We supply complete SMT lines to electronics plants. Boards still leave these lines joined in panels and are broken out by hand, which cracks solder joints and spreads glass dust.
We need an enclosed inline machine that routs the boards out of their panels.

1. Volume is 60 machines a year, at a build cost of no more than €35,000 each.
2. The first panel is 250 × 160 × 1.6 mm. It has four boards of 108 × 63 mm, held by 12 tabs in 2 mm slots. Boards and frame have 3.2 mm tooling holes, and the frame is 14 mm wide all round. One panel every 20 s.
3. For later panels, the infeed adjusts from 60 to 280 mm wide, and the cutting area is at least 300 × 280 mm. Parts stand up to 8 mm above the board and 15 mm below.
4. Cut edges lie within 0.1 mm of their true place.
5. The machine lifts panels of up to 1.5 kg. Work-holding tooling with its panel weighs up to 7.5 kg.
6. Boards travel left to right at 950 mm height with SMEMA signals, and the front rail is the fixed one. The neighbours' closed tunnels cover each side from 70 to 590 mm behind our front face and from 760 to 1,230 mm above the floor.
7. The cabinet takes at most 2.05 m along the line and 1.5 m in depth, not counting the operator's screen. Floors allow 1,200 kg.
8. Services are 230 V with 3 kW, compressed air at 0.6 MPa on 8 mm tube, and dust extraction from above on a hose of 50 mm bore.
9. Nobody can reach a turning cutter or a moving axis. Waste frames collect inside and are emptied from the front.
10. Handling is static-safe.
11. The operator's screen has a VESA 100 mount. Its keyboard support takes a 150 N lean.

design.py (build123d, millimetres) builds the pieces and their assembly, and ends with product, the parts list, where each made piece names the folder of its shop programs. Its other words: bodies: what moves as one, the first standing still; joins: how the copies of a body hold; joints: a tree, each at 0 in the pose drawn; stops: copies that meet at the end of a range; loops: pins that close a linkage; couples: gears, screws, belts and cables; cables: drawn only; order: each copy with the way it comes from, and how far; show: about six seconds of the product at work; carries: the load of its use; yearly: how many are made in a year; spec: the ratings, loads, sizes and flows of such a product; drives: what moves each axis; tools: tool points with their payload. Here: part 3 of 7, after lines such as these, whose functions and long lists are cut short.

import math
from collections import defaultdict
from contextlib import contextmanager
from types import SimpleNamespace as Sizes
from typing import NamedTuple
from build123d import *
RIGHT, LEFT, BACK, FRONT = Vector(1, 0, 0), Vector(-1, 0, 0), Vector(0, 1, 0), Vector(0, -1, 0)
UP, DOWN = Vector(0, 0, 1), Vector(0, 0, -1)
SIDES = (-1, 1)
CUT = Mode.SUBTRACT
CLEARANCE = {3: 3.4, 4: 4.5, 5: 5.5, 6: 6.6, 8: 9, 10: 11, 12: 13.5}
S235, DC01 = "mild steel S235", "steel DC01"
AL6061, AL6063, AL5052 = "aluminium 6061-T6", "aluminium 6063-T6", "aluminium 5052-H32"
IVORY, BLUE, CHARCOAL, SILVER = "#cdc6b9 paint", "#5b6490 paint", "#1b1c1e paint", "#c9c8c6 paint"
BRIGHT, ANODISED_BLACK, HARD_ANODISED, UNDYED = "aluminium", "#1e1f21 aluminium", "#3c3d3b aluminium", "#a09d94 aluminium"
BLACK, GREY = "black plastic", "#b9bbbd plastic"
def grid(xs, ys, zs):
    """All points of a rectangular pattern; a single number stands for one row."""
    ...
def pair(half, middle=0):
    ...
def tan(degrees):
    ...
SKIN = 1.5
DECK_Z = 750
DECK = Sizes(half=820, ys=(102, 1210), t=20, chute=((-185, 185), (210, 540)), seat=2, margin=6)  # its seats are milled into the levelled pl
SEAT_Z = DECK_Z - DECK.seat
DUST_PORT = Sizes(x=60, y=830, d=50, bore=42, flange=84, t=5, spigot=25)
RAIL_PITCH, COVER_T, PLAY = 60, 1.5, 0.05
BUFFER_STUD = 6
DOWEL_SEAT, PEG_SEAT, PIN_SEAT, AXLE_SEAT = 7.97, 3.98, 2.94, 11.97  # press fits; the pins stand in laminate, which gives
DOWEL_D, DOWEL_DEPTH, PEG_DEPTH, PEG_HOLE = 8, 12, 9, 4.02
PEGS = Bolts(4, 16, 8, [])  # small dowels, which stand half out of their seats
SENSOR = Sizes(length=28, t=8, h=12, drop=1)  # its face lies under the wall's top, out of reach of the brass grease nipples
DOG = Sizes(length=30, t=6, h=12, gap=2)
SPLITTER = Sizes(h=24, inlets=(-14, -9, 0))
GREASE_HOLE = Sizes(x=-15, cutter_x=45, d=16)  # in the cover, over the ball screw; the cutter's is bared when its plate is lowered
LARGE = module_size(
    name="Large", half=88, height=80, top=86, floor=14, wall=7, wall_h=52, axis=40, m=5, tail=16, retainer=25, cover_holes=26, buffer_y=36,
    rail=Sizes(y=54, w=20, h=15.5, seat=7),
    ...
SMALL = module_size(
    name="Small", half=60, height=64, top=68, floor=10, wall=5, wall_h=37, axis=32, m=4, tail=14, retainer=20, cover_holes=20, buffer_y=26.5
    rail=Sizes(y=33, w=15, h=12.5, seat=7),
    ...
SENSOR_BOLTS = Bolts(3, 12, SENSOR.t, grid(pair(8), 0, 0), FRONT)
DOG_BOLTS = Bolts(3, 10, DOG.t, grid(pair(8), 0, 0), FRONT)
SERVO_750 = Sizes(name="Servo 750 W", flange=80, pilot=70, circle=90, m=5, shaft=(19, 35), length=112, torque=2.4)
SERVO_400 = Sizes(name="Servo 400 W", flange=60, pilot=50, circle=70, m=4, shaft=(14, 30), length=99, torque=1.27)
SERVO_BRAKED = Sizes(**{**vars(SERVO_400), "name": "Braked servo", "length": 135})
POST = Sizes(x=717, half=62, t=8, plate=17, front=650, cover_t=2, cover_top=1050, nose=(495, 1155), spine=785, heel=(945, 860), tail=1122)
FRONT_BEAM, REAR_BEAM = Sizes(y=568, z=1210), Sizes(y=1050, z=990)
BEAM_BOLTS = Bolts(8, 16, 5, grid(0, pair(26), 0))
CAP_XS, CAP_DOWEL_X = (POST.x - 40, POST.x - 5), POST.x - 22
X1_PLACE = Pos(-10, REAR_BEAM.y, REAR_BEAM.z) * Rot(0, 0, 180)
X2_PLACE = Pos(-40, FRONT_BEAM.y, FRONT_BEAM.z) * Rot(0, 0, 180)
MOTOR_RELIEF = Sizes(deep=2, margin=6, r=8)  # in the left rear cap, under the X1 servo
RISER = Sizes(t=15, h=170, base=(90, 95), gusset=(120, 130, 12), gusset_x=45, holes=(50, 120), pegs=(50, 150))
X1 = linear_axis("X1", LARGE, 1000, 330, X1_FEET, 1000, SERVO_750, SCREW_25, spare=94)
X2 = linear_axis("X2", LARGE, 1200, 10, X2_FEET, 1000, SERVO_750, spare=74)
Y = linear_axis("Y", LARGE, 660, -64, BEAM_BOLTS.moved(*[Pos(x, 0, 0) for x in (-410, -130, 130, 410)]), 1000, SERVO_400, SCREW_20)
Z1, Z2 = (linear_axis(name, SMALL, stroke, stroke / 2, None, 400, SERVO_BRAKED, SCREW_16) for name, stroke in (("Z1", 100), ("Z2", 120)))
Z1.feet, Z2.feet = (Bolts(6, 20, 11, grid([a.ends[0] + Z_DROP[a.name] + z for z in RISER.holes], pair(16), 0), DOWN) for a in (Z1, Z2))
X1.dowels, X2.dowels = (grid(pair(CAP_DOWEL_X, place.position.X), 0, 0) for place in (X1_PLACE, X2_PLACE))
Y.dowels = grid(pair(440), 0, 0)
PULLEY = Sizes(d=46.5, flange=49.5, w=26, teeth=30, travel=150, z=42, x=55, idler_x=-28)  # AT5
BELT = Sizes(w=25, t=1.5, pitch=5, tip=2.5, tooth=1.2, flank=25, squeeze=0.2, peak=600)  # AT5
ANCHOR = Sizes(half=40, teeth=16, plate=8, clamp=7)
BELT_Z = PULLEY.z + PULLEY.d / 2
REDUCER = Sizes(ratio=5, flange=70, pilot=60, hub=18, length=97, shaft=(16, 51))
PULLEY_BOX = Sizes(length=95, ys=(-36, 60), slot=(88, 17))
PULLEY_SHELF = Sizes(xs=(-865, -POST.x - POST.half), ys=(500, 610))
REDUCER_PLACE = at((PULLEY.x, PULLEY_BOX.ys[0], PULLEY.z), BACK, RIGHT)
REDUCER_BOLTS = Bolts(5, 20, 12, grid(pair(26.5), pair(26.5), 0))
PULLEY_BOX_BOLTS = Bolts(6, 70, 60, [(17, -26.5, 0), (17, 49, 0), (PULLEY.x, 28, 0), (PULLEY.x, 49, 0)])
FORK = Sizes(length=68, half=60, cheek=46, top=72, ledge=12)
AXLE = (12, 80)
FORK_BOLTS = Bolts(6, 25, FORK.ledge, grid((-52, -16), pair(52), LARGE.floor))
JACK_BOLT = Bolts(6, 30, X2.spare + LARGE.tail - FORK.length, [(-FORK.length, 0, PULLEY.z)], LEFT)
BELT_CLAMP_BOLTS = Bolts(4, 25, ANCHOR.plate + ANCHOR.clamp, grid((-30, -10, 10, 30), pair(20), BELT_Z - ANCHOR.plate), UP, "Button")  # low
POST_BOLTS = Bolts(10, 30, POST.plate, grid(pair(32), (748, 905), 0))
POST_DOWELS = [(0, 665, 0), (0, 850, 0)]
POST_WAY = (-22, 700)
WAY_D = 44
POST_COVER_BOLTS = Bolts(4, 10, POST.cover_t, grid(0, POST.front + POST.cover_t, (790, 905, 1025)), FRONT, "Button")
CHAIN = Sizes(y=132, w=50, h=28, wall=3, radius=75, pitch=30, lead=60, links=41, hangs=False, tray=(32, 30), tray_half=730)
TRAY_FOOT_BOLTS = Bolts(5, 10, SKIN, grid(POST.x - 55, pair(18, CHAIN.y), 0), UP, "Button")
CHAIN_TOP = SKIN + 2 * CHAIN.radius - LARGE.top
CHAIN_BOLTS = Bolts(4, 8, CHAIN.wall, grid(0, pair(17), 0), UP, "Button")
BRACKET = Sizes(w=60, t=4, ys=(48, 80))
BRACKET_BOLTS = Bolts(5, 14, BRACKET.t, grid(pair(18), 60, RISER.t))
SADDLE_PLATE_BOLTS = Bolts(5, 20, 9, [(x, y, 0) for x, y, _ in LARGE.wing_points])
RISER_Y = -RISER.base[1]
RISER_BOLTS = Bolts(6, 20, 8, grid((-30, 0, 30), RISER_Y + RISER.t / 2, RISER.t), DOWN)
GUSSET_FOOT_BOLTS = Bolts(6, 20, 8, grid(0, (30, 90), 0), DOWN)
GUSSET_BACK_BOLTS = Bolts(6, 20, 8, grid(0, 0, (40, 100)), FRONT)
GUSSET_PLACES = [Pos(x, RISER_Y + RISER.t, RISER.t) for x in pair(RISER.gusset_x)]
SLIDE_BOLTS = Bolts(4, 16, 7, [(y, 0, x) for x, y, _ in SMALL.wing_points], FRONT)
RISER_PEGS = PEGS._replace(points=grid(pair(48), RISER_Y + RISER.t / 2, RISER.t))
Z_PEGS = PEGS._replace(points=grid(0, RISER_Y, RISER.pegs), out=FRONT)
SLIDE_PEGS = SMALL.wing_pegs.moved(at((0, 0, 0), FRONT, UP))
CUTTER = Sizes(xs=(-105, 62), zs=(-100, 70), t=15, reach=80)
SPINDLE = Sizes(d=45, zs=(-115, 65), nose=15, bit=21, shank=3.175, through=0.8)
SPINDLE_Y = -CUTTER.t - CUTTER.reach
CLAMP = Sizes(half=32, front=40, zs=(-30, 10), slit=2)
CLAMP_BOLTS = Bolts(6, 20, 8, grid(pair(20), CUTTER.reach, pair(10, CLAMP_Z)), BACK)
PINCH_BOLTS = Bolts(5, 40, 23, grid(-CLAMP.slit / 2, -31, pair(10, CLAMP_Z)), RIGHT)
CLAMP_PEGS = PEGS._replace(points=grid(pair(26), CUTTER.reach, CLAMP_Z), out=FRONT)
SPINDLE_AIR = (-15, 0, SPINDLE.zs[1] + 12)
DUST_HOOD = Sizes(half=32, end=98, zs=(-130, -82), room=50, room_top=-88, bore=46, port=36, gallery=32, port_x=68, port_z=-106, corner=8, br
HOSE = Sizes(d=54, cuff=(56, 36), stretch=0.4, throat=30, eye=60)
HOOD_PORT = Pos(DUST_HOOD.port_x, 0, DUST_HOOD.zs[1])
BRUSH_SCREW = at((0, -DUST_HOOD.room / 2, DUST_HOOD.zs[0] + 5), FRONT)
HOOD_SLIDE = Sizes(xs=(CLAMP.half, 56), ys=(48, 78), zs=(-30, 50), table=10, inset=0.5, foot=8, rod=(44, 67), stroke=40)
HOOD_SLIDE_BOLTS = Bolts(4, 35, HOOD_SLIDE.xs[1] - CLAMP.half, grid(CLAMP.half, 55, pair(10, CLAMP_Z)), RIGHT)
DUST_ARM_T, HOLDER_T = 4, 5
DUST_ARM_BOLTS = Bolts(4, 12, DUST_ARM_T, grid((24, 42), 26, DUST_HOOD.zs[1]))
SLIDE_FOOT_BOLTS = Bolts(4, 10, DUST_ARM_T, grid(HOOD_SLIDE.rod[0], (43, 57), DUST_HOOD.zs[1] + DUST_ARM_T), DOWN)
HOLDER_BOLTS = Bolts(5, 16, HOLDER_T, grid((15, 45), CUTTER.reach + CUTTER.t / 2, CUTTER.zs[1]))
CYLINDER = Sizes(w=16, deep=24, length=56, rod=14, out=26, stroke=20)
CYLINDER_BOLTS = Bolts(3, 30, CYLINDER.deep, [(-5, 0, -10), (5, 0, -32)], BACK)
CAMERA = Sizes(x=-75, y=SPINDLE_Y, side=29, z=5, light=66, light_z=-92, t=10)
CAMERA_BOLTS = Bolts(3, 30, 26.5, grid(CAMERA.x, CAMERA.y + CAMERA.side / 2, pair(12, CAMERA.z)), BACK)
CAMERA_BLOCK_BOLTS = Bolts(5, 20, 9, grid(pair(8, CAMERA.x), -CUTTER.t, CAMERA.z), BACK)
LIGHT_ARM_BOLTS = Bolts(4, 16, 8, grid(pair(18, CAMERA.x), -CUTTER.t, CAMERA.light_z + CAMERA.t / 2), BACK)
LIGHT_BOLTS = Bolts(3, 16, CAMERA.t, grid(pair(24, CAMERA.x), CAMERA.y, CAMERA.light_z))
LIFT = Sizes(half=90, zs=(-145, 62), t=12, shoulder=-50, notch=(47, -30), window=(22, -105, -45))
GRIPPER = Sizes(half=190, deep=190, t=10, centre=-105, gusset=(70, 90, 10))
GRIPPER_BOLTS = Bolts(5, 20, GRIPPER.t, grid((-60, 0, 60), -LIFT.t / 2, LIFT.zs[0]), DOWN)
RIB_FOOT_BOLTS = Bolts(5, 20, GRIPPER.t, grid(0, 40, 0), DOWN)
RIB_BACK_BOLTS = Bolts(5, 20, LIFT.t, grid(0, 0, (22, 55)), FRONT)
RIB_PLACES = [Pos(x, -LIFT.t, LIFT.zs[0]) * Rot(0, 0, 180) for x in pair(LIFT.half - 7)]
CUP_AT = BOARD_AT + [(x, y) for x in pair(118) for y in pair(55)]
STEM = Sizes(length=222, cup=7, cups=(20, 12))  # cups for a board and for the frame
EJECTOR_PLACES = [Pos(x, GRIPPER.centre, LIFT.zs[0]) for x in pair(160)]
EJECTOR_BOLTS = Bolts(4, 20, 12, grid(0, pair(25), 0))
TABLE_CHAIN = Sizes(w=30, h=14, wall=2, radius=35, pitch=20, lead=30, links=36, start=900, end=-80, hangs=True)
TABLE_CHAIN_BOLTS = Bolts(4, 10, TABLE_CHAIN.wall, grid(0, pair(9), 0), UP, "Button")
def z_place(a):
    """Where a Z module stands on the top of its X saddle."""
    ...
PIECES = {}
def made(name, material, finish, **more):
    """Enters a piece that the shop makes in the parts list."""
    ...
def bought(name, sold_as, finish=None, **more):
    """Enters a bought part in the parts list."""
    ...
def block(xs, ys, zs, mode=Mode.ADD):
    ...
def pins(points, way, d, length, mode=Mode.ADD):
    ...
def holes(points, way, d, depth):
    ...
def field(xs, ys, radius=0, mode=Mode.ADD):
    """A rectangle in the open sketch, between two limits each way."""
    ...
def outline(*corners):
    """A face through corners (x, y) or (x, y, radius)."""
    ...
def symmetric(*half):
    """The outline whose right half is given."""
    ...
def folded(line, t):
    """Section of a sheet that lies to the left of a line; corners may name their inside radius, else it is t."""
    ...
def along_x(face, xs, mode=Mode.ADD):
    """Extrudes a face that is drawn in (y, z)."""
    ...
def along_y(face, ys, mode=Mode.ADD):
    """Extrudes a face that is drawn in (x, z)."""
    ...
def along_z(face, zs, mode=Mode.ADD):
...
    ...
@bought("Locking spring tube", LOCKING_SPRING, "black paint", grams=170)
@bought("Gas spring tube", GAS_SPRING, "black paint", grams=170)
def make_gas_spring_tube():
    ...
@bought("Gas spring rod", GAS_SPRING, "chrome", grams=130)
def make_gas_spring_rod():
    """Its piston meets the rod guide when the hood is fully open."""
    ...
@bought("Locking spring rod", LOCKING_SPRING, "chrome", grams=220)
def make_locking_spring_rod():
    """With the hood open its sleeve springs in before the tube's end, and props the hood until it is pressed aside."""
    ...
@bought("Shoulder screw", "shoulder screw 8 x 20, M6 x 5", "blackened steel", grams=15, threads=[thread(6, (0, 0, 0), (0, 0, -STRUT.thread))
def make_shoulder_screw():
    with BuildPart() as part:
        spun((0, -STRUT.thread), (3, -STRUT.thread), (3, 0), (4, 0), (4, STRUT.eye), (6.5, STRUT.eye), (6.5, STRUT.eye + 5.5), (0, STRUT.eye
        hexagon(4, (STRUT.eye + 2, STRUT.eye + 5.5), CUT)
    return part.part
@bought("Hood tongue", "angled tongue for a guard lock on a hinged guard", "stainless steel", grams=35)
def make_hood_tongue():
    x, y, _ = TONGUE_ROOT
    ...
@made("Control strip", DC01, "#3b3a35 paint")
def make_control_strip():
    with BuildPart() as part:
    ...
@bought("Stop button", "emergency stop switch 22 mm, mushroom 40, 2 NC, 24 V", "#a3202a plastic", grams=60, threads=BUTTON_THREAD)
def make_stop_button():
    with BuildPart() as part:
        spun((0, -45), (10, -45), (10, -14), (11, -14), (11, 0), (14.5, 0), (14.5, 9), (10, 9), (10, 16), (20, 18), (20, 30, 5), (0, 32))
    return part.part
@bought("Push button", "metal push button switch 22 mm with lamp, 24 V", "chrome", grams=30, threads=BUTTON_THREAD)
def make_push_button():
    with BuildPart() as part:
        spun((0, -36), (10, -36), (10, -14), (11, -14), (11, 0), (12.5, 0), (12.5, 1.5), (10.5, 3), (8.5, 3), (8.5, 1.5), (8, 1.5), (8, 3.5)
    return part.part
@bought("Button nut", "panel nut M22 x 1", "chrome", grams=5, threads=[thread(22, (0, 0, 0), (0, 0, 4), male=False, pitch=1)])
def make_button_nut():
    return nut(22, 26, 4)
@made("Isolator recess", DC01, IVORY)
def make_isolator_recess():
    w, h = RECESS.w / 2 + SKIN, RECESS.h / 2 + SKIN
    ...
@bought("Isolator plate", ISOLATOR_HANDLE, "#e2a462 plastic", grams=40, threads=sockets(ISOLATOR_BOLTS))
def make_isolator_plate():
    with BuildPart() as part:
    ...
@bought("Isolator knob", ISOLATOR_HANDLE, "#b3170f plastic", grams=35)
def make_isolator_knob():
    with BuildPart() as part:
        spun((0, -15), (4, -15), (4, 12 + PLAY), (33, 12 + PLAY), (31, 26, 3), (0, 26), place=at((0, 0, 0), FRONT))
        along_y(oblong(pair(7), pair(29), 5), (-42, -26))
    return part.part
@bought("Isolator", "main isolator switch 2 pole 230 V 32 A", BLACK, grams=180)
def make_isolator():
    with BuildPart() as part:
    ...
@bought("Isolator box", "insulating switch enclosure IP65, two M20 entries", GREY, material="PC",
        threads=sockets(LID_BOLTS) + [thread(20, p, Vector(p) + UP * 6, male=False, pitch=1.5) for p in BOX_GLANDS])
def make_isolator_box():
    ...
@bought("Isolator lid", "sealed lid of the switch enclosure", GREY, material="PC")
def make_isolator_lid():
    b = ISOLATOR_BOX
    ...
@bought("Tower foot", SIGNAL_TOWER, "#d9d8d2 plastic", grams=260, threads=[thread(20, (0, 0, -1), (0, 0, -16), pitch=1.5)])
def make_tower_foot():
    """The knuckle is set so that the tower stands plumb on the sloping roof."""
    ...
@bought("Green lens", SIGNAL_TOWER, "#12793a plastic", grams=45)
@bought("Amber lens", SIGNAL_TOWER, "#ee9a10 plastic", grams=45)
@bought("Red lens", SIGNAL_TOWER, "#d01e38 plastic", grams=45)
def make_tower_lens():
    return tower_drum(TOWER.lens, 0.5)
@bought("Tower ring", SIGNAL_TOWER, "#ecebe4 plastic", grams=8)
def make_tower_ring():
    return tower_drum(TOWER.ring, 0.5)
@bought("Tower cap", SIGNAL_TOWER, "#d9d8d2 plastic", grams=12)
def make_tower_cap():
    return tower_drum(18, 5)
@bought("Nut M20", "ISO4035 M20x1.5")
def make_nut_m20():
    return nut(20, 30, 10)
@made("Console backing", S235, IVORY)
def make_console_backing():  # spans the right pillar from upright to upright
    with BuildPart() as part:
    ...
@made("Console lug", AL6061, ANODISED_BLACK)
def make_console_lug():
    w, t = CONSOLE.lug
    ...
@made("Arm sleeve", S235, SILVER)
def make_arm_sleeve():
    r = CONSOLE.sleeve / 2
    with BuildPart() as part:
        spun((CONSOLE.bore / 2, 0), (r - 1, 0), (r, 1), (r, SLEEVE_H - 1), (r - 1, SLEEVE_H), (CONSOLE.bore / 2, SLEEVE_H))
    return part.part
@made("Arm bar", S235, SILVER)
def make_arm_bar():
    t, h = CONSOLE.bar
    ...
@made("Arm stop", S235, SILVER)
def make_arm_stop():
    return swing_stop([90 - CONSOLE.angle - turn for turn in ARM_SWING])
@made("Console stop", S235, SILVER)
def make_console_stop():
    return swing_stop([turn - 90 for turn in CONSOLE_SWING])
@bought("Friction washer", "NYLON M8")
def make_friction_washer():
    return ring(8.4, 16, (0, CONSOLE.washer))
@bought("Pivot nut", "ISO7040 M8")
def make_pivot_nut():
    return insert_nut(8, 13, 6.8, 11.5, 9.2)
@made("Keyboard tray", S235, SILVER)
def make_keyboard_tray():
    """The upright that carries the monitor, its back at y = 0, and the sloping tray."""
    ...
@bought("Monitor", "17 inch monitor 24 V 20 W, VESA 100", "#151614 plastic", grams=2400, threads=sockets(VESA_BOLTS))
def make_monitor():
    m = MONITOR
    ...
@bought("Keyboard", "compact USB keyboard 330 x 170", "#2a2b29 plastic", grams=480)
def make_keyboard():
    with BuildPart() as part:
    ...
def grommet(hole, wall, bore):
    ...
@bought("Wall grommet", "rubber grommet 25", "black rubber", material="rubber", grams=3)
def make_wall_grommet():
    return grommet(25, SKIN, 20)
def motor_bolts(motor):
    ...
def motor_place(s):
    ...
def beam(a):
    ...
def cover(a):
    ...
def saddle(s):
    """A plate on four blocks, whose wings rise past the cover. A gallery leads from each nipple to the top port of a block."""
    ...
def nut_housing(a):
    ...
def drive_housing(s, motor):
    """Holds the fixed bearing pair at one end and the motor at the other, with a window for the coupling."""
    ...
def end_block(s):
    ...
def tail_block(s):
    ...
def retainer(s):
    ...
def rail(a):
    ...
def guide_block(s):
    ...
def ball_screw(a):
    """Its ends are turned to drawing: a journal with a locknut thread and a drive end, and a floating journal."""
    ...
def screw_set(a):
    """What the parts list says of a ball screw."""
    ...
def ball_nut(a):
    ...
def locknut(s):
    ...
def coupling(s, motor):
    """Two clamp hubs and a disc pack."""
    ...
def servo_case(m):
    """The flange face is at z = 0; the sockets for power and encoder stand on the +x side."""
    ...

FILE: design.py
def servo_rotor(m):
    with BuildPart() as part:
        pins([(0, 0, m.shaft[1])], DOWN, m.shaft[0], m.shaft[1] + m.length - 23 - PLAY)
        chamfer(part.edges().sort_by(Axis.Z)[-1], 0.5)
    return part.part


@made("X1 beam", AL6063, BRIGHT)
def make_x1_beam():
    return beam(X1)


@made("X2 beam", AL6063, BRIGHT)
def make_x2_beam():
    return beam(X2)


@made("Y beam", AL6063, BRIGHT)
def make_y_beam():
    return beam(Y)


@made("Z1 beam", AL6063, BRIGHT)
def make_z1_beam():
    return beam(Z1)


@made("Z2 beam", AL6063, BRIGHT)
def make_z2_beam():
    return beam(Z2)


@made("X1 cover", AL5052, BRIGHT)
def make_x1_cover():
    return cover(X1)


@made("X2 cover", AL5052, BRIGHT)
def make_x2_cover():
    return cover(X2)


@made("Y cover", AL5052, BRIGHT)
def make_y_cover():
    return cover(Y)


@made("Z1 cover", AL5052, BRIGHT)
def make_z1_cover():
    return cover(Z1)


@made("Z2 cover", AL5052, BRIGHT)
def make_z2_cover():
    return cover(Z2)


@made("Large saddle", AL6061, BRIGHT)
def make_large_saddle():
    return saddle(LARGE)


@made("Large tail block", AL6061, BRIGHT)
def make_large_tail_block():
    return tail_block(LARGE)


@made("Large retainer", S235, "zinc steel")
def make_large_retainer():
    return retainer(LARGE)


@made("Small saddle", AL6061, BRIGHT)
def make_small_saddle():
    return saddle(SMALL)


@made("Small tail block", AL6061, BRIGHT)
def make_small_tail_block():
    return tail_block(SMALL)


@made("Small retainer", S235, "zinc steel")
def make_small_retainer():
    return retainer(SMALL)


@made("X1 nut housing", AL6061, BRIGHT)
def make_x1_nut_housing():
    return nut_housing(X1)


@made("X1 drive housing", AL6061, BRIGHT)
def make_x1_drive_housing():
    return drive_housing(X1.size, X1.motor)


@made("Y nut housing", AL6061, BRIGHT)
def make_y_nut_housing():
    return nut_housing(Y)


@made("Y drive housing", AL6061, BRIGHT)
def make_y_drive_housing():
    return drive_housing(Y.size, Y.motor)


@made("Z nut housing", AL6061, BRIGHT)
def make_z_nut_housing():
    return nut_housing(Z1)


@made("Z drive housing", AL6061, BRIGHT)
def make_z_drive_housing():
    return drive_housing(Z1.size, Z1.motor)


@bought("X1 rail", f"linear guide rail EGR20 x {2 * X1.zone - 2:.0f}", "steel")
def make_x1_rail():
    return rail(X1)


@bought("X2 rail", f"linear guide rail EGR20 x {2 * X2.zone - 2:.0f}", "steel")
def make_x2_rail():
    return rail(X2)


@bought("Y rail", f"linear guide rail EGR20 x {2 * Y.zone - 2:.0f}", "steel")
def make_y_rail():
    return rail(Y)


@bought("Z1 rail", f"linear guide rail EGR15U x {2 * Z1.zone - 2:.0f}", "steel")
def make_z1_rail():
    return rail(Z1)


@bought("Z2 rail", f"linear guide rail EGR15U x {2 * Z2.zone - 2:.0f}", "steel")
def make_z2_rail():
    return rail(Z2)


@bought("Large guide block", "linear guide block EGH20CA", "steel", grams=240, threads=sockets(LARGE.block_bolts))
def make_large_guide_block():
    return guide_block(LARGE)


@bought("Small guide block", "linear guide block EGH15SA", "steel", grams=90, threads=sockets(SMALL.block_bolts))
def make_small_guide_block():
    return guide_block(SMALL)


@bought("X1 ball screw", **screw_set(X1))
def make_x1_ball_screw():
    return ball_screw(X1)


@bought("Y ball screw", **screw_set(Y))
def make_y_ball_screw():
    return ball_screw(Y)


@bought("Z1 ball screw", **screw_set(Z1))
def make_z1_ball_screw():
    return ball_screw(Z1)


@bought("Z2 ball screw", **screw_set(Z2))
def make_z2_ball_screw():
    return ball_screw(Z2)


@bought("X1 ball nut", screw_set(X1)["sold_as"], "steel", grams=480)
def make_x1_ball_nut():
    return ball_nut(X1)


@bought("X1 coupling", "clamp disc coupling 40 x 50, bores 12 and 19", BRIGHT, grams=150)
def make_x1_coupling():
    return coupling(X1.size, X1.motor)


@bought("Y ball nut", screw_set(Y)["sold_as"], "steel", grams=370)
def make_y_ball_nut():
    return ball_nut(Y)


@bought("Y coupling", "clamp disc coupling 40 x 50, bores 12 and 14", BRIGHT, grams=160)
def make_y_coupling():
    return coupling(Y.size, Y.motor)


@bought("Z ball nut", screw_set(Z1)["sold_as"], "steel", grams=200)
def make_z_ball_nut():
    return ball_nut(Z1)


@bought("Z coupling", "clamp disc coupling 30 x 35, bores 10 and 14", BRIGHT, grams=55)
def make_z_coupling():
    return coupling(Z1.size, Z1.motor)


@bought("Large pair inner ring", "angular contact ball bearing pair 7202 DF, sealed", "steel")
def make_large_pair_inner_ring():
    return ring(LARGE.fixed[0], 27, (0, LARGE.fixed[2]))


@bought("Large pair outer ring", "angular contact ball bearing pair 7202 DF, sealed", "steel")
def make_large_pair_outer_ring():
    return ring(27 + 2 * PLAY, LARGE.fixed[1], (0, LARGE.fixed[2]))


@bought("Large tail inner ring", "BEARING 6002")
def make_large_tail_inner_ring():
    return ring(LARGE.loose[0], 20.4, (0, LARGE.loose[2]))


@bought("Large tail outer ring", "BEARING 6002")
def make_large_tail_outer_ring():
    return ring(20.4 + 2 * PLAY, LARGE.loose[1], (0, LARGE.loose[2]))


@bought("Large locknut", "bearing locknut M15 x 1 with locking screws", "blackened steel", threads=[thread(15, (0, 0, 0), (0, 0, LARGE.locknut[1]), male=False, pitch=1)])
def make_large_locknut():
    return locknut(LARGE)


@bought("Small pair inner ring", "angular contact ball bearing pair 7001 DF, sealed", "steel")
def make_small_pair_inner_ring():
    return ring(SMALL.fixed[0], 21, (0, SMALL.fixed[2]))


@bought("Small pair outer ring", "angular contact ball bearing pair 7001 DF, sealed", "steel")
def make_small_pair_outer_ring():
    return ring(21 + 2 * PLAY, SMALL.fixed[1], (0, SMALL.fixed[2]))


@bought("Small tail inner ring", "BEARING 6000")
def make_small_tail_inner_ring():
    return ring(SMALL.loose[0], 15.1, (0, SMALL.loose[2]))


@bought("Small tail outer ring", "BEARING 6000")
def make_small_tail_outer_ring():
    return ring(15.1 + 2 * PLAY, SMALL.loose[1], (0, SMALL.loose[2]))


@bought("Small locknut", "bearing locknut M12 x 1 with locking screws", "blackened steel", threads=[thread(12, (0, 0, 0), (0, 0, SMALL.locknut[1]), male=False, pitch=1)])
def make_small_locknut():
    return locknut(SMALL)


@bought("Servo 750 W", "AC servo motor 80, 230 V 750 W, 2.4 N m, 17 bit encoder", "black paint", grams=2200)
def make_servo_750_w():
    return servo_case(SERVO_750)


@bought("Servo 750 W rotor", PIECES["Servo 750 W"]["bought"], "steel")
def make_servo_750_w_rotor():
    return servo_rotor(SERVO_750)


@bought("Servo 400 W", "AC servo motor 60, 230 V 400 W, 1.27 N m, 17 bit encoder", "black paint", grams=1150)
def make_servo_400_w():
    return servo_case(SERVO_400)


@bought("Servo 400 W rotor", PIECES["Servo 400 W"]["bought"], "steel")
def make_servo_400_w_rotor():
    return servo_rotor(SERVO_400)


@bought("Braked servo", "AC servo motor 60, 230 V 400 W, 1.27 N m, 17 bit encoder, 24 V brake", "black paint", grams=1550)
def make_braked_servo():
    return servo_case(SERVO_BRAKED)


@bought("Braked servo rotor", PIECES["Braked servo"]["bought"], "steel")
def make_braked_servo_rotor():
    return servo_rotor(SERVO_BRAKED)


@made("End block", AL6061, BRIGHT)
def make_end_block():
    with BuildPart() as part:
        end_block(LARGE)
        holes([(0, 0, PULLEY.z)], LEFT, CLEARANCE[6], LARGE.tail)
    return part.part


def buffer(s):
    (d, length), stud = s.buffer, s.buffer_stud.m / 2
    with BuildPart() as part:
        spun((0, -BUFFER_STUD), (stud, -BUFFER_STUD), (stud, 0), (d / 2, 0), (d / 2 - 1, length), (0, length))
    return part.part


@bought("Large buffer", "urethane buffer 20 x 15 with M6 stud", BLACK, material="TPU", grams=9, threads=[thread(6, (0, 0, 0), (0, 0, -BUFFER_STUD))])
def make_large_buffer():
    return buffer(LARGE)


@bought("Small buffer", "urethane buffer 12 x 10 with M5 stud", BLACK, material="TPU", grams=3, threads=[thread(5, (0, 0, 0), (0, 0, -BUFFER_STUD))])
def make_small_buffer():
    return buffer(SMALL)


@bought("Grease nipple", "brass grease nipple M4", "brass", material="brass C360", grams=1, threads=[thread(4, (0, 0, 0), (0, 0, -5))])
def make_grease_nipple():
    with BuildPart() as part:
        spun((0, -5), (2, -5), (2, 3), (1.5, 4), (2.2, 5), (1.2, 6.5), (0, 6.5))
        hexagon(6, (0, 2.5))
    return part.part


@bought("Cover plug", "blind rubber grommet 16", "black rubber", material="rubber", grams=1)
def make_cover_plug():
    return grommet(GREASE_HOLE.d, COVER_T, 0)


@bought("Limit sensor", "flat inductive sensor 24 V, range 4 mm", BLACK, grams=15)
def make_limit_sensor():
    with BuildPart() as part:
        block(pair(SENSOR.length / 2), (-SENSOR.t, 0), pair(SENSOR.h / 2))
        clear(SENSOR_BOLTS)
    return part.part


@bought("Sensor splitter", "junction box for three sensors, 24 V, five-core lead", BLACK, grams=20)
def make_sensor_splitter():
    with BuildPart() as part:
        along_y(oblong(pair(SENSOR.length / 2), (SENSOR.h / 2 - SPLITTER.h, SENSOR.h / 2), 1), (-SENSOR.t, 0))
        clear(SENSOR_BOLTS)
    return part.part


@made("Sensor dog", S235, "zinc steel")
def make_sensor_dog():
    with BuildPart() as part:
        along_y(oblong(pair(DOG.length / 2), pair(DOG.h / 2), 1), (-DOG.t, 0))
        clear(DOG_BOLTS)
    return part.part


# ---------------------------------------------------------------- Belt drive of the transfer axis
@made("Pulley housing", AL6061, BRIGHT)
def make_pulley_housing():
    b = PULLEY_BOX
    with BuildPart() as part:
        with BuildSketch():
            field((0, b.length), b.ys, 2)
            field((-10, b.slot[0]), pair(b.slot[1]), 11, CUT)
        extrude(amount=LARGE.roof)
        seat(REDUCER_PLACE.position, BACK, REDUCER.pilot, -b.ys[0])
        clear(REDUCER_BOLTS.moved(REDUCER_PLACE), sink=b.ys[1] - b.ys[0])  # the driver reaches through the far cheek
        clear(PULLEY_BOX_BOLTS, sink=LARGE.roof)
        tap(LARGE.cover_bolts.moved(Pos(6, 0, 0)))
        tap(LARGE.buffer_stud)
    return part.part

@made("Idler fork", AL6061, BRIGHT)
def make_idler_fork():
    """Slides in its slots; a jack screw draws it back to tension the belt."""
    f, ledge = FORK, LARGE.floor + FORK.ledge
    with BuildPart() as part:
        along_x(symmetric((f.half, LARGE.floor), (f.half, ledge), (f.cheek, ledge), (f.cheek, f.top)), (-f.length, 0))
        with BuildSketch(Plane.XY.offset(LARGE.floor)):
            field((10 - f.length, 10), pair(PULLEY_BOX.slot[1]), 11)
            with Locations(*[p[:2] for p in FORK_BOLTS.points]):
                SlotOverall(14, 7)
        extrude(amount=f.top, mode=CUT)
        seat((PULLEY.idler_x, -f.cheek, PULLEY.z), BACK, AXLE_SEAT, 2 * f.cheek)
        tap(JACK_BOLT, 10)
        tap(LARGE.buffer_stud._replace(out=RIGHT))
    return part.part


@made("Belt anchor", AL6061, BRIGHT)
def make_belt_anchor():
    s, h, arm_z = LARGE, LARGE.housing, LARGE.floor + LARGE.rail.h + 1.5
    side = [(h.length / 2, h.arm), (h.length / 2, h.half, 11), (ANCHOR.half, h.half)]
    with BuildPart() as part:
        block(pair(ANCHOR.half), pair(h.half), (s.floor + 10, BELT_Z - ANCHOR.plate))
        along_z(symmetric(*side, *[(x, -y, *r) for x, y, *r in side[::-1]]), (arm_z, s.deck))
        tap(s.arm_bolts, s.deck - arm_z)
        tap(BELT_CLAMP_BOLTS)
    return part.part


@bought("Tooth plate", "clamp plate for toothed belt 25 AT5, 16 grooves", BRIGHT, material=AL6061)
def make_tooth_plate():
    """Eight teeth of each end of the belt lie in its grooves, which have the AT5 section."""
    tip, root = BELT.tip / 2, BELT.tip / 2 + BELT.tooth * tan(BELT.flank)
    groove = symmetric((tip, BELT_Z - BELT.tooth), (root, BELT_Z))
    with BuildPart() as part:
        block(pair(ANCHOR.half), pair(LARGE.housing.half), (BELT_Z - ANCHOR.plate, BELT_Z))
        with BuildSketch(Plane.XZ):
            with GridLocations(BELT.pitch, 0, ANCHOR.teeth, 1):
                add(groove)
        extrude(amount=LARGE.housing.half, both=True, mode=CUT)
        clear(BELT_CLAMP_BOLTS)
    return part.part


@made("Belt clamp", AL6061, BRIGHT)
def make_belt_clamp():
    half, groove = LARGE.housing.half, BELT.w / 2 + 0.5
    with BuildPart() as part:
        along_x(symmetric((groove, BELT_Z + BELT.t - BELT.squeeze), (groove, BELT_Z), (half, BELT_Z), (half, BELT_Z + ANCHOR.clamp)), pair(ANCHOR.half))
        clear(BELT_CLAMP_BOLTS)
    return part.part


def belt_loop(xs, z, d, t, ys):
    with BuildPart() as part:
        with BuildSketch(Plane.XZ.offset(-ys[1])):
            with Locations((sum(xs) / 2, z)):
                SlotCenterToCenter(xs[1] - xs[0], d + 2 * t)
                SlotCenterToCenter(xs[1] - xs[0], d, mode=CUT)
        extrude(amount=ys[1] - ys[0])
    return part.part


@bought("Transfer belt", "toothed belt 25 AT5, steel cord", "#d8d6cc rubber", material="TPU", grams=260)
def make_transfer_belt():  # a cut length whose ends meet in the anchor, tensioned to 650 N, over the peak thrust; drawn closed and without teeth
    return belt_loop((PULLEY.idler_x - X2.zone, X2.zone + PULLEY.x), PULLEY.z, PULLEY.d, BELT.t, pair(BELT.w / 2))


def toothed_wheel():
    with BuildSketch() as face:
        Circle(PULLEY.d / 2)
        with PolarLocations(PULLEY.d / 2, PULLEY.teeth):
            Rectangle(2.2, 2.7, mode=CUT)
    along_z(face.sketch, pair(PULLEY.w / 2))
    pins(grid(0, 0, (-PULLEY.w / 2 - 2, PULLEY.w / 2)), UP, PULLEY.flange, 2)


@bought("Drive pulley", "toothed pulley AT5, 30 teeth, with clamp bush 16", BRIGHT, grams=170)
def make_drive_pulley():
    with BuildPart() as part:
        toothed_wheel()
        holes([(0, 0, -15)], UP, REDUCER.shaft[0], 30)
        block((0, 14), pair(0.5), pair(15), CUT)
    return part.part


TOOTHED_IDLER = "toothed idler AT5, 30 teeth, on two sealed ball bearings of 5 kN"
PLANETARY = "planetary reducer 70, 5:1, 40 N m, taper roller output for 3200 N at mid-shaft, clamp hub 19"


@bought("Idler wheel", TOOTHED_IDLER, BRIGHT, grams=120)
def make_idler_wheel():
    with BuildPart() as part:
        toothed_wheel()
        holes([(0, 0, -15)], UP, 17.1, 30)
    return part.part


@bought("Idler hub", TOOTHED_IDLER, "steel", grams=30)
def make_idler_hub():
    return ring(AXLE[0], 17, pair(PULLEY_BOX.slot[1] - PLAY))


@bought("Idler axle", "ISO2338 12x80")
def make_idler_axle():
    return dowel(*AXLE)


REDUCER_MOTOR_BOLTS = motor_bolts(SERVO_750).moved(Pos(0, 0, -REDUCER.length))


@bought("Reducer case", PLANETARY, "#2b2c2e paint", grams=1050, threads=sockets(REDUCER_BOLTS) + sockets(REDUCER_MOTOR_BOLTS))
def make_reducer_case():
    r, back = REDUCER, (0, 0, -REDUCER.length)
    with BuildPart() as part:
        along_z(oblong(pair(r.flange / 2), pair(r.flange / 2), 3), (-14, 0))
        along_z(oblong(pair(SERVO_750.flange / 2), pair(SERVO_750.flange / 2), 4), (-r.length, 35 - r.length))
        pins([back], UP, r.flange - 2, r.length)
        pins([(0, 0, 0)], UP, r.pilot - 0.03, r.hub)
        holes([(0, 0, r.hub)], DOWN, r.shaft[0] + 2 * PLAY, r.hub + 52)
        holes([back], UP, 30 + 2 * PLAY, r.length - 52)
        holes([back], UP, SERVO_750.pilot, 4)
        tap(REDUCER_BOLTS)
        tap(REDUCER_MOTOR_BOLTS)
    return part.part


@bought("Reducer output", PLANETARY, "steel")
def make_reducer_output():
    with BuildPart() as part:
        pins([(0, 0, REDUCER.shaft[1])], DOWN, REDUCER.shaft[0], REDUCER.shaft[1] + 52 - PLAY)
    return part.part


@bought("Reducer input", PLANETARY, "steel", grams=130)
def make_reducer_input():
    with BuildPart() as part:
        pins([(0, 0, -52 - PLAY)], DOWN, 30, 38)
        holes([(0, 0, -REDUCER.length)], UP, SERVO_750.shaft[0], SERVO_750.shaft[1] + 2)
        block((0, 15), pair(0.5), (-REDUCER.length, 25 - REDUCER.length), CUT)
    return part.part


# ---------------------------------------------------------------- Posts and drag chains
POST_FOOT_TOP, POST_FOOT_YS = SEAT_Z + POST.plate, (POST.front + POST.cover_t, POST.heel[0] + 10)
FRONT_CAP_Z, REAR_CAP_Z = FRONT_BEAM.z - POST.plate, REAR_BEAM.z - POST.plate


@made("Post side", S235, IVORY)
def make_post_side():
    p, front = POST, POST.front + POST.cover_t
    with BuildPart() as part:
        along_x(outline((front, POST_FOOT_TOP), (front, p.cover_top, 5), (*p.nose, 5), (p.nose[0], FRONT_CAP_Z), (p.spine, FRONT_CAP_Z), (p.spine, REAR_CAP_Z, 5),
                        (p.tail, REAR_CAP_Z), (p.tail, REAR_CAP_Z - 8), (*p.heel, 5), (p.heel[0], POST_FOOT_TOP)), pair(p.t / 2))
        tap(POST_COVER_BOLTS)
    return part.part


def post_web(top):
    with BuildPart() as part:
        with BuildSketch(Plane.XZ):
            field(pair(POST.half - POST.t), (0, top - POST_FOOT_TOP))
        extrude(amount=POST.t)
    return part.part


@made("Tall web", S235, IVORY)
def make_tall_web():
    return post_web(FRONT_CAP_Z)


@made("Short web", S235, IVORY)
def make_short_web():
    return post_web(REAR_CAP_Z)


@made("Post foot", S235, IVORY)
def make_post_foot():
    with BuildPart() as part:
        with BuildSketch():
            field(pair(POST.half), POST_FOOT_YS, 2)
            with Locations((-POST_WAY[0], POST_WAY[1])):
                Circle(WAY_D / 2, mode=CUT)
        extrude(amount=POST.plate)
        clear(POST_BOLTS)
        holes(POST_DOWELS, UP, 8, POST.plate)
    return part.part


def post_cap(beam_at, side, ys):
    """A cap carries a beam and its chain tray."""
    cap_top = Pos(0, beam_at.y, POST.plate)
    along_z(oblong(pair(POST.half, side * POST.x), ys, 2), (0, POST.plate))
    holes([(side * CAP_DOWEL_X, beam_at.y, 0)], UP, DOWEL_SEAT, POST.plate)
    tap(BEAM_BOLTS.moved(*[Pos(side * x, 0, 0) * cap_top for x in CAP_XS]), POST.plate)
    tap(tray_bolts(side).moved(cap_top), POST.plate)
    if side < 0:
        holes([(-POST.x - POST_WAY[0], beam_at.y + CHAIN.y, 0)], UP, WAY_D, POST.plate)


def tray_bolts(side):
    return TRAY_FOOT_BOLTS._replace(points=[(side * x, y, z) for x, y, z in TRAY_FOOT_BOLTS.points])


FRONT_CAP_YS, REAR_CAP_YS = (POST.nose[0], POST.spine), (REAR_BEAM.y - LARGE.half, REAR_BEAM.y + CHAIN.y + 38)


@made("Left front cap", S235, IVORY)
def make_left_front_cap():
    with BuildPart() as part:
        post_cap(FRONT_BEAM, -1, FRONT_CAP_YS)
    return part.part


@made("Pulley shelf", S235, IVORY)
def make_pulley_shelf():  # butt-welded to the left front cap and faced flush with it
    with BuildPart() as part:
        along_z(oblong(PULLEY_SHELF.xs, PULLEY_SHELF.ys, 2), (0, POST.plate))
        tap(PULLEY_BOX_BOLTS.moved(Pos(0, 0, -FRONT_CAP_Z) * X2_PLACE * Pos(X2.zone, 0, 0)), POST.plate)
    return part.part


@made("Right front cap", S235, IVORY)
def make_right_front_cap():
    with BuildPart() as part:
        post_cap(FRONT_BEAM, 1, FRONT_CAP_YS)
    return part.part


@made("Left rear cap", S235, IVORY)
def make_left_rear_cap():
    """Relieved, so that the X1 servo hangs on its pilot and flange alone."""
    k, flange = MOTOR_RELIEF, (X1_PLACE * Pos(X1.zone, 0, 0) * motor_place(LARGE)).position
    with BuildPart() as part:
        post_cap(REAR_BEAM, -1, REAR_CAP_YS)
        along_z(oblong((flange.X - X1.motor.length, flange.X + k.margin), pair(X1.motor.flange / 2 + k.margin, flange.Y), k.r), (POST.plate - k.deep, POST.plate), CUT)
    return part.part


@made("Right rear cap", S235, IVORY)
def make_right_rear_cap():
    with BuildPart() as part:
        post_cap(REAR_BEAM, 1, REAR_CAP_YS)
    return part.part


@made("Post cover", DC01, IVORY)
def make_post_cover():
    with BuildPart() as part:
        along_y(oblong(pair(POST.half), (DECK_Z + 1, POST.cover_top - 3), 1), (POST.front, POST.front + POST.cover_t))
        clear(POST_COVER_BOLTS.moved(*[Pos(x, 0, 0) for x in pair(POST.half - POST.t / 2)]))
    return part.part


CHAIN_START = -POST.x + 95


@made("Chain tray", DC01, "#8d8f8e paint")
def make_chain_tray():
    half, h = CHAIN.tray
    with BuildPart() as part:
        along_x(Pos(CHAIN.y, 0) * folded([(-half, h), (-half, 0), (half, 0), (half, h)], SKIN), pair(CHAIN.tray_half))
        holes([(-POST.x - POST_WAY[0], CHAIN.y, 0)], UP, WAY_D, SKIN)
        for side in SIDES:
            clear(tray_bolts(side))
        clear(CHAIN_BOLTS.moved(Pos(CHAIN_START + 10, CHAIN.y, 0)))
    return part.part


@bought("Tray grommet", "rubber sleeve grommet 44 x 18", "black rubber", material="rubber")
def make_tray_grommet():
    return grommet(WAY_D, POST.plate + SKIN, WAY_D - 4)


@bought("Post grommet", "rubber sleeve grommet 44 x 35", "black rubber", material="rubber")
def make_post_grommet():
    return grommet(WAY_D, POST.plate + DECK.t - DECK.seat, WAY_D - 4)


DRAG_CHAIN, SMALL_DRAG_CHAIN = (f"drag chain {size}, with strain relief combs" for size in ("22 x 44, radius 75", "10 x 22, radius 35"))


def chain_run(c, bolts):
    """The links that lie flat, drawn over the whole stroke."""
    with BuildPart() as part:
        with BuildSketch(Plane.XZ):
            field((0, (c.links + 1) * c.pitch), (0, c.wall))
            with Locations(((c.links + 2) * c.pitch / 2, c.h / 2)), GridLocations(c.pitch, 0, c.links, 1):
                Rectangle(c.pitch - 3, c.h)
        extrude(amount=c.w / 2, both=True)
        block((0, (c.links + 1) * c.pitch), pair(c.w / 2 - c.wall), (c.wall, c.h), CUT)
        clear(bolts.moved(Pos(10, 0, 0)))
    return part.part


def chain_bend(c, bolts):
    """The links that rise from the run and turn back; the last one lies on a bracket at z = 0, or hangs under a table."""
    centre, outer, inner = (c.lead, c.h / 2 - c.radius), c.radius + c.h / 2, c.radius - c.h / 2
    floor = c.wall + 0.5 - 2 * c.radius
    with BuildPart() as part:
        for inset, half, mode in ((0, c.w / 2 - c.wall - 0.5, Mode.ADD), (c.wall, c.w / 2 - 2 * c.wall, CUT)):
            with BuildSketch(Plane.XZ):
                with Locations(centre):
                    Circle(outer - inset)
                    Circle(inner + inset, mode=CUT)
                field((c.lead, c.lead + outer), (floor, c.h), mode=Mode.INTERSECT)
                field((12, c.lead), (inset, c.h - inset))
            extrude(amount=half, both=True, mode=mode)
        with BuildSketch(Plane.XZ):
            with Locations(centre), PolarLocations(outer, 7, -67.5, 157.5):
                Rectangle(c.h, 6)
        extrude(amount=c.w, both=True, mode=CUT)
        tab = c.h - c.wall if c.hangs else 0
        block((-12, 12), pair(c.w / 2), (tab, tab + c.wall))
        clear(bolts.moved(Pos(0, 0, tab)))
    return part.part


@bought("Chain run", DRAG_CHAIN, BLACK, grams=450)
def make_chain_run():
    return chain_run(CHAIN, CHAIN_BOLTS)


@bought("Chain bend", DRAG_CHAIN, BLACK, grams=220)
def make_chain_bend():
    return chain_bend(CHAIN, CHAIN_BOLTS)


@bought("Table chain run", SMALL_DRAG_CHAIN, BLACK, grams=110)
def make_table_chain_run():
    return chain_run(TABLE_CHAIN, TABLE_CHAIN_BOLTS)


@bought("Table chain bend", SMALL_DRAG_CHAIN, BLACK, grams=35)
def make_table_chain_bend():
    return chain_bend(TABLE_CHAIN, TABLE_CHAIN_BOLTS)


@made("Chain bracket", S235, "#8d8f8e paint")
def make_chain_bracket():
    b = BRACKET
    with BuildPart() as part:
        along_x(folded([(b.ys[0], RISER.t), (b.ys[1], RISER.t), (b.ys[1], CHAIN_TOP - b.t), (CHAIN.y + CHAIN.w / 2, CHAIN_TOP - b.t)], b.t), pair(b.w / 2))
        clear(BRACKET_BOLTS)
        tap(CHAIN_BOLTS.moved(Pos(0, CHAIN.y, CHAIN_TOP)), b.t)
    return part.part


# ---------------------------------------------------------------- Heads
@made("Saddle plate", AL6061, BRIGHT)
def make_saddle_plate():
    with BuildPart() as part:
        with BuildSketch():
            RectangleRounded(2 * RISER.base[0], 2 * RISER.base[1], 5)
        extrude(amount=RISER.t)
        for bolts in (SADDLE_PLATE_BOLTS, RISER_BOLTS, GUSSET_FOOT_BOLTS.moved(*GUSSET_PLACES)):
            clear(bolts, sink=RISER.t)
        tap(BRACKET_BOLTS, RISER.t)
        slot_and_hole(LARGE.wing_pegs.points, PEGS.m, PEG_HOLE, PEG_DEPTH)
        peg_seats(RISER_PEGS)
    return part.part


@made("Riser", AL6061, BRIGHT)
def make_riser():
    with BuildPart() as part:
        along_y(symmetric((SMALL.half, RISER.t), (SMALL.half, RISER.t + RISER.h, 8)), (RISER_Y, RISER_Y + RISER.t))
        tap(RISER_BOLTS)
        clear(GUSSET_BACK_BOLTS.moved(*GUSSET_PLACES), sink=RISER.t)
        clear(Z1.feet.moved(z_place(Z1)), sink=RISER.t)
        peg_holes(RISER_PEGS)
        peg_seats(Z_PEGS)
    return part.part


def gusset(length, height, t, *patterns):
    with BuildPart() as part:
        along_x(outline((0, 0), (length, 0), (length, 12, 5), (12, height, 5), (0, height)), pair(t / 2))
        for bolts in patterns:
            tap(bolts)
    return part.part


@made("Riser gusset", AL6061, BRIGHT)
def make_riser_gusset():
    return gusset(*RISER.gusset, GUSSET_FOOT_BOLTS, GUSSET_BACK_BOLTS)


@made("Cutter plate", AL6061, BRIGHT)
def make_cutter_plate():
    with BuildPart() as part:
        along_y(oblong(CUTTER.xs, CUTTER.zs, 6), (-CUTTER.t, 0))
        for bolts in (SLIDE_BOLTS, CLAMP_BOLTS.moved(Pos(0, SPINDLE_Y, 0)), CAMERA_BLOCK_BOLTS, LIGHT_ARM_BOLTS):
            clear(bolts, sink=CUTTER.t)
        tap(HOLDER_BOLTS.moved(Pos(0, SPINDLE_Y, 0)))
        peg_holes(SLIDE_PEGS)
        peg_seats(CLAMP_PEGS.moved(Pos(0, SPINDLE_Y, 0)))
    return part.part


@made("Spindle clamp", AL6061, BRIGHT)
def make_spindle_clamp():
    c = CLAMP
    with BuildPart() as part:
        along_z(symmetric((c.half, -c.front, 3), (c.half, CUTTER.reach)), c.zs)
        seat((0, 0, c.zs[1]), DOWN, SPINDLE.d, c.zs[1] - c.zs[0])
        block(pair(c.slit / 2), (-c.front, 0), c.zs, CUT)
        clear(PINCH_BOLTS, sink=c.half)
        for bolts in (PINCH_BOLTS, CLAMP_BOLTS, HOOD_SLIDE_BOLTS):
            tap(bolts)
        peg_holes(CLAMP_PEGS)
    return part.part


ROUTER_SPINDLE = "router spindle motor 45 mm, 500 W, 60000 rpm, ceramic bearings, cooled and sealed by air, clamp collet 3.175"
AIR_CYLINDER, AIR_SLIDE = "free-mount air cylinder, bore 10, stroke 20", "air cylinder with ball-guided slide table, bore 16, stroke 40"


@bought("Spindle", ROUTER_SPINDLE, "stainless steel", grams=1250)
def make_spindle():
    (low, high), r = SPINDLE.zs, SPINDLE.d / 2 - 0.01
    with BuildPart() as part:
        spun((8 + PLAY, low), (r - 8, low), (r, low + 12), (r, high - 2), (r - 2, high), (9, high), (9, high + 22), (0, high + 22), (0, high - 30), (8 + PLAY, high - 30))
        pins([SPINDLE_AIR], DOWN, 9, SPINDLE_AIR[2] - high)  # the air passes the winding and leaves round the nose
    return part.part


@bought("Spindle rotor", ROUTER_SPINDLE, "steel", grams=220)
def make_spindle_rotor():
    (low, high), r = SPINDLE.zs, SPINDLE.shank / 2
    with BuildPart() as part:
        spun((r, low - SPINDLE.nose), (5, low - SPINDLE.nose), (8, low - 8), (8, high - 30 - PLAY), (0, high - 30 - PLAY), (0, low + 3), (r, low + 3))
        block(pair(8), pair(0.2), (low - SPINDLE.nose, low - 3), CUT)  # collet
    return part.part


@bought("Router bit", "carbide PCB router bit 1.8, shank 3.175 x 38", "steel")
def make_router_bit():
    tip, r = SPINDLE.zs[0] - SPINDLE.nose - SPINDLE.bit, SPINDLE.shank / 2
    with BuildPart() as part:
        spun((0, tip), (0.9, tip), (0.9, tip + 9), (r, tip + 12), (r, tip + 38), (0, tip + 38))
    return part.part


@made("Dust hood", AL6061, HARD_ANODISED)
def make_dust_hood():
    """Hangs clear of the spindle; a gallery leads from the room round the bit to the hose. Lifted, it bares the collet."""
    d, c = DUST_HOOD, DUST_HOOD.corner
    with BuildPart() as part:
        along_z(oblong((-d.half, d.end), pair(d.half), c), d.zs)
        seat((0, 0, d.zs[1]), DOWN, d.bore, d.zs[1] - d.zs[0])
        seat((0, 0, d.zs[0]), UP, d.room, d.room_top - d.zs[0])
        seat((d.end, 0, d.port_z), LEFT, d.port, 6)
        holes([(d.end, 0, d.port_z)], LEFT, d.gallery, d.end)
        seat(HOOD_PORT.position, DOWN, d.port, 6)
        holes([HOOD_PORT.position], DOWN, HOSE.throat, d.zs[1] - d.port_z)
        holes([BRUSH_SCREW.position + BACK], FRONT, 4, d.half)  # M4
        tap(DUST_ARM_BOLTS)
    return part.part


@bought("Core plug", "cup plug DIN 443, 36", "zinc steel", grams=12)
def make_core_plug():
    r = DUST_HOOD.port / 2 + 0.03
    with BuildPart() as part:
        spun((0, -6), (r, -6, 1.5), (r, -0.5), (r - 1, -0.5), (r - 1, -5), (0, -5))
    return part.part


@made("Hose spigot", AL6061, BRIGHT)
def make_hose_spigot():
    r, bore, hose, top = DUST_HOOD.port / 2 + 0.04, HOSE.throat / 2, DUST_PORT.d / 2, DUST_PORT.spigot
    with BuildPart() as part:
        spun((bore, -5.5), (r - 0.4, -5.5), (r, -4.5), (r, 0), (hose, 0), (hose, top - 1), (hose - 1, top), (bore, top))
    return part.part


@bought("Hose cuff", "end cuff of an antistatic stretch hose, bore 50", "#8a8478 rubber", material="rubber", grams=22)
def make_hose_cuff():
    return ring(DUST_PORT.d - HOSE.stretch, HOSE.cuff[0], (0, HOSE.cuff[1]))


@bought("Hose clip", "worm drive hose clip DIN 3017, 40 to 60", "stainless steel", grams=22)
def make_hose_clip():
    d = HOSE.cuff[0]
    with BuildPart() as part:
        add(ring(d, d + 1.6, (10, 19)))
        block((d / 2 + 0.4, d / 2 + 9), pair(10), (10, 19))
    return part.part


@made("Hose holder", AL5052, BRIGHT)
def make_hose_holder():
    """Takes the pull of the hose off the dust hood."""
    x, r, back, z = DUST_HOOD.port_x, HOSE.eye / 2 + 10, CUTTER.reach + CUTTER.t, CUTTER.zs[1]
    with BuildPart() as part:
        along_z(outline((x - r, -r, 30), (x + r, -r, 30), (x + r, r / 2, 30), (55, back, 3), (5, back, 3), (5, 70, 10), (x - r, r, 10)), (z, z + HOLDER_T))
        holes([(x, 0, z)], UP, HOSE.eye, HOLDER_T)
        clear(HOLDER_BOLTS)
    return part.part


@bought("Hose grommet", "rubber grommet 60, bore 54", "black rubber", material="rubber", grams=9)
def make_hose_grommet():
    return grommet(HOSE.eye, HOLDER_T, HOSE.d)


@bought("Brush ring", "antistatic ring brush 50 x 14", BLACK, material="PA6", grams=15)
def make_brush_ring():
    """It runs 1.6 over the panel, where the air comes in. A set screw holds it."""
    r = DUST_HOOD.room / 2 - PLAY
    with BuildPart() as part:
        spun((r - 2, 8), (r, 8), (r, 0), (r + 2, 0), (r + 2, -3), (r, -3), (r + 1, -DUST_HOOD.brush), (r - 2, -DUST_HOOD.brush))
    return part.part


@made("Dust hood arm", S235, "zinc steel")
def make_dust_hood_arm():
    (left, right), back, z = HOOD_SLIDE.xs, HOOD_SLIDE.ys[1], DUST_HOOD.zs[1]
    with BuildPart() as part:
        along_z(outline((17, 19, 5), (48, 19, 5), (right, 36, 5), (right, back, 3), (left, back, 3), (17, 40, 5)), (z, z + DUST_ARM_T))
        clear(DUST_ARM_BOLTS)
        clear(SLIDE_FOOT_BOLTS)
    return part.part


@bought("Hood slide", AIR_SLIDE, BRIGHT, grams=190)
def make_hood_slide():
    h = HOOD_SLIDE
    with BuildPart() as part:
        along_z(oblong(h.xs, h.ys, 1), h.zs)
        block(pair(6, h.rod[0]), (h.ys[0] - 5, h.ys[0]), h.zs)  # rail
        holes([(*h.rod, h.zs[0])], UP, 6 + 2 * PLAY, h.stroke + 30)
        clear(HOOD_SLIDE_BOLTS)
    return part.part


@bought("Hood slide table", AIR_SLIDE, BRIGHT, grams=90, threads=sockets(SLIDE_FOOT_BOLTS))
def make_hood_slide_table():
    """Drawn extended. It is narrower than the body, and runs clear of the face that the body is screwed to."""
    h, front, top = HOOD_SLIDE, HOOD_SLIDE.ys[0] - HOOD_SLIDE.table, HOOD_SLIDE.zs[0] - HOOD_SLIDE.stroke
    xs = (h.xs[0] + h.inset, h.xs[1] - h.inset)
    with BuildPart() as part:
        block(xs, (front, h.ys[0] - PLAY), (top, h.zs[1] - h.stroke))
        block(pair(6 + PLAY, h.rod[0]), (h.ys[0] - 5 - PLAY, h.ys[0]), (top, h.zs[1]), CUT)
        block(xs, (front, h.ys[1]), (top - h.foot, top))
        pins([(*h.rod, top)], UP, 6, h.stroke + 28)
        tap(SLIDE_FOOT_BOLTS, h.foot)
    return part.part


@bought("Cylinder", AIR_CYLINDER, BRIGHT, grams=45)
def make_cylinder():
    """Lies on y = 0; its rod leaves upward at z = 0."""
    c = CYLINDER
    with BuildPart() as part:
        along_z(oblong(pair(c.w / 2), (0, c.deep), 1), (-c.length, 0))
        holes([(0, c.rod, 0)], DOWN, 6 + 2 * PLAY, c.length - 4)
        clear(CYLINDER_BOLTS)
    return part.part


@bought("Cylinder rod", AIR_CYLINDER, "chrome", grams=12, threads=[thread(4, (0, CYLINDER.rod, CYLINDER.out), (0, CYLINDER.rod, CYLINDER.out + 9))])
def make_cylinder_rod():
    c = CYLINDER
    with BuildPart() as part:
        pins([(0, c.rod, c.out)], DOWN, 6, c.out + c.length - 4 - c.stroke)
        pins([(0, c.rod, c.out)], UP, 4, 9)
    return part.part


@made("Camera block", AL6061, BRIGHT)
def make_camera_block():
    with BuildPart() as part:
        block(pair(CAMERA.side / 2, CAMERA.x), (CAMERA.y + CAMERA.side / 2, -CUTTER.t), pair(20, CAMERA.z))
        clear(CAMERA_BOLTS, sink=CUTTER.reach)
        tap(CAMERA_BLOCK_BOLTS)
    return part.part


@bought("Camera", "GigE camera 29 mm, 24 V 3 W, with C-mount lens 25 mm", "black paint", grams=160, threads=sockets(CAMERA_BOLTS))
def make_camera():
    c = CAMERA
    with BuildPart() as part:
        along_z(oblong(pair(c.side / 2, c.x), pair(c.side / 2, c.y), 2), pair(21, c.z))
        spun((0, 0), (12.7, 0), (12.7, -8), (16, -8), (16, -22), (15, -22), (15, -28), (16, -28), (16, -48), (13, -48), (0, -45), place=Pos(c.x, c.y, c.z - 21))
        tap(CAMERA_BOLTS)
    return part.part


@made("Light arm", AL6061, BRIGHT)
def make_light_arm():
    c = CAMERA
    with BuildPart() as part:
        along_z(Pos(c.x, 0) * symmetric((30, c.y - 30, 20), (30, -CUTTER.t)), (c.light_z, c.light_z + c.t))
        holes([(c.x, c.y, c.light_z)], UP, 36, c.t)
        clear(LIGHT_BOLTS)
        tap(LIGHT_ARM_BOLTS)
    return part.part


@bought("Ring light", "LED ring light 66 mm, red, 24 V 4 W", "black paint", grams=90, threads=sockets(LIGHT_BOLTS))
def make_ring_light():
    c = CAMERA
    with BuildPart() as part:
        spun((18, 0), (c.light / 2, 0), (c.light / 2, -20), (c.light / 2 - 3, -20), (18, -11), place=Pos(c.x, c.y, c.light_z))
        tap(LIGHT_BOLTS)
    return part.part


@made("Lift plate", AL6061, "#6d706f aluminium")
def make_lift_plate():
    f, ear = LIFT, SMALL.half + 4
    with BuildPart() as part:
        along_y(symmetric((f.half, f.zs[0]), (f.half, f.shoulder, 5), (ear, f.shoulder + 30, 10), (ear, f.zs[1], 3), (f.notch[0], f.zs[1], 3), (*f.notch, 7)), (-f.t, 0))
        along_y(oblong(pair(f.window[0]), f.window[1:], 14), (-f.t, 0), CUT)
        clear(SLIDE_BOLTS, sink=f.t)
        peg_holes(SLIDE_PEGS)
        clear(RIB_BACK_BOLTS.moved(*RIB_PLACES))
        tap(GRIPPER_BOLTS)
    return part.part


@made("Gripper gusset", AL6061, "#4a4c4b aluminium")
def make_gripper_gusset():
    return gusset(*GRIPPER.gusset, RIB_FOOT_BOLTS, RIB_BACK_BOLTS)


@made("Gripper plate", AL6061, "#6d706f aluminium")
def make_gripper_plate():
    g, top = GRIPPER, LIFT.zs[0]
    with BuildPart() as part:
        along_z(oblong(pair(g.half), (-g.deep, 0), 6), (top - g.t, top))
        clear(GRIPPER_BOLTS)
        clear(RIB_FOOT_BOLTS.moved(*RIB_PLACES))
        holes([(x, y + g.centre, top) for x, y in CUP_AT], DOWN, 10, g.t)  # M10
        tap(EJECTOR_BOLTS.moved(*EJECTOR_PLACES), g.t)
    return part.part


SUCTION_STEM = "sprung vacuum stem M10 with conductive suction cup"


@bought("Cup stem", SUCTION_STEM, "blackened steel", grams=80, threads=[thread(10, (0, 0, 0), (0, 0, GRIPPER.t))])
def make_cup_stem():
    end = STEM.cup - STEM.length
    with BuildPart() as part:
        spun((0, end), (2.5, end), (2.5, end + 20), (4, end + 20), (4, 0), (5, 0), (5, GRIPPER.t), (4, GRIPPER.t), (4, GRIPPER.t + 8), (0, GRIPPER.t + 8))
        hexagon(13, (-5, 0))
        holes([(0, 0, end)], UP, 2.5, STEM.length + 20)
    return part.part


def suction_cup(d, lip=Pos(0, 0, -STEM.length)):
    with BuildPart() as part:
        spun((1.25, STEM.cup), (3.5, STEM.cup), (3.5, 4), (d / 2, 0), (d / 2 - 1, 0), (1.25, 3), place=lip)
    return part.part


@bought("Board cup", SUCTION_STEM, "black rubber", material="rubber NBR")
def make_board_cup():  # 15 N at 60 kPa
    return suction_cup(STEM.cups[0])


@bought("Frame cup", SUCTION_STEM, "black rubber", material="rubber NBR")
def make_frame_cup():
    return suction_cup(STEM.cups[1])
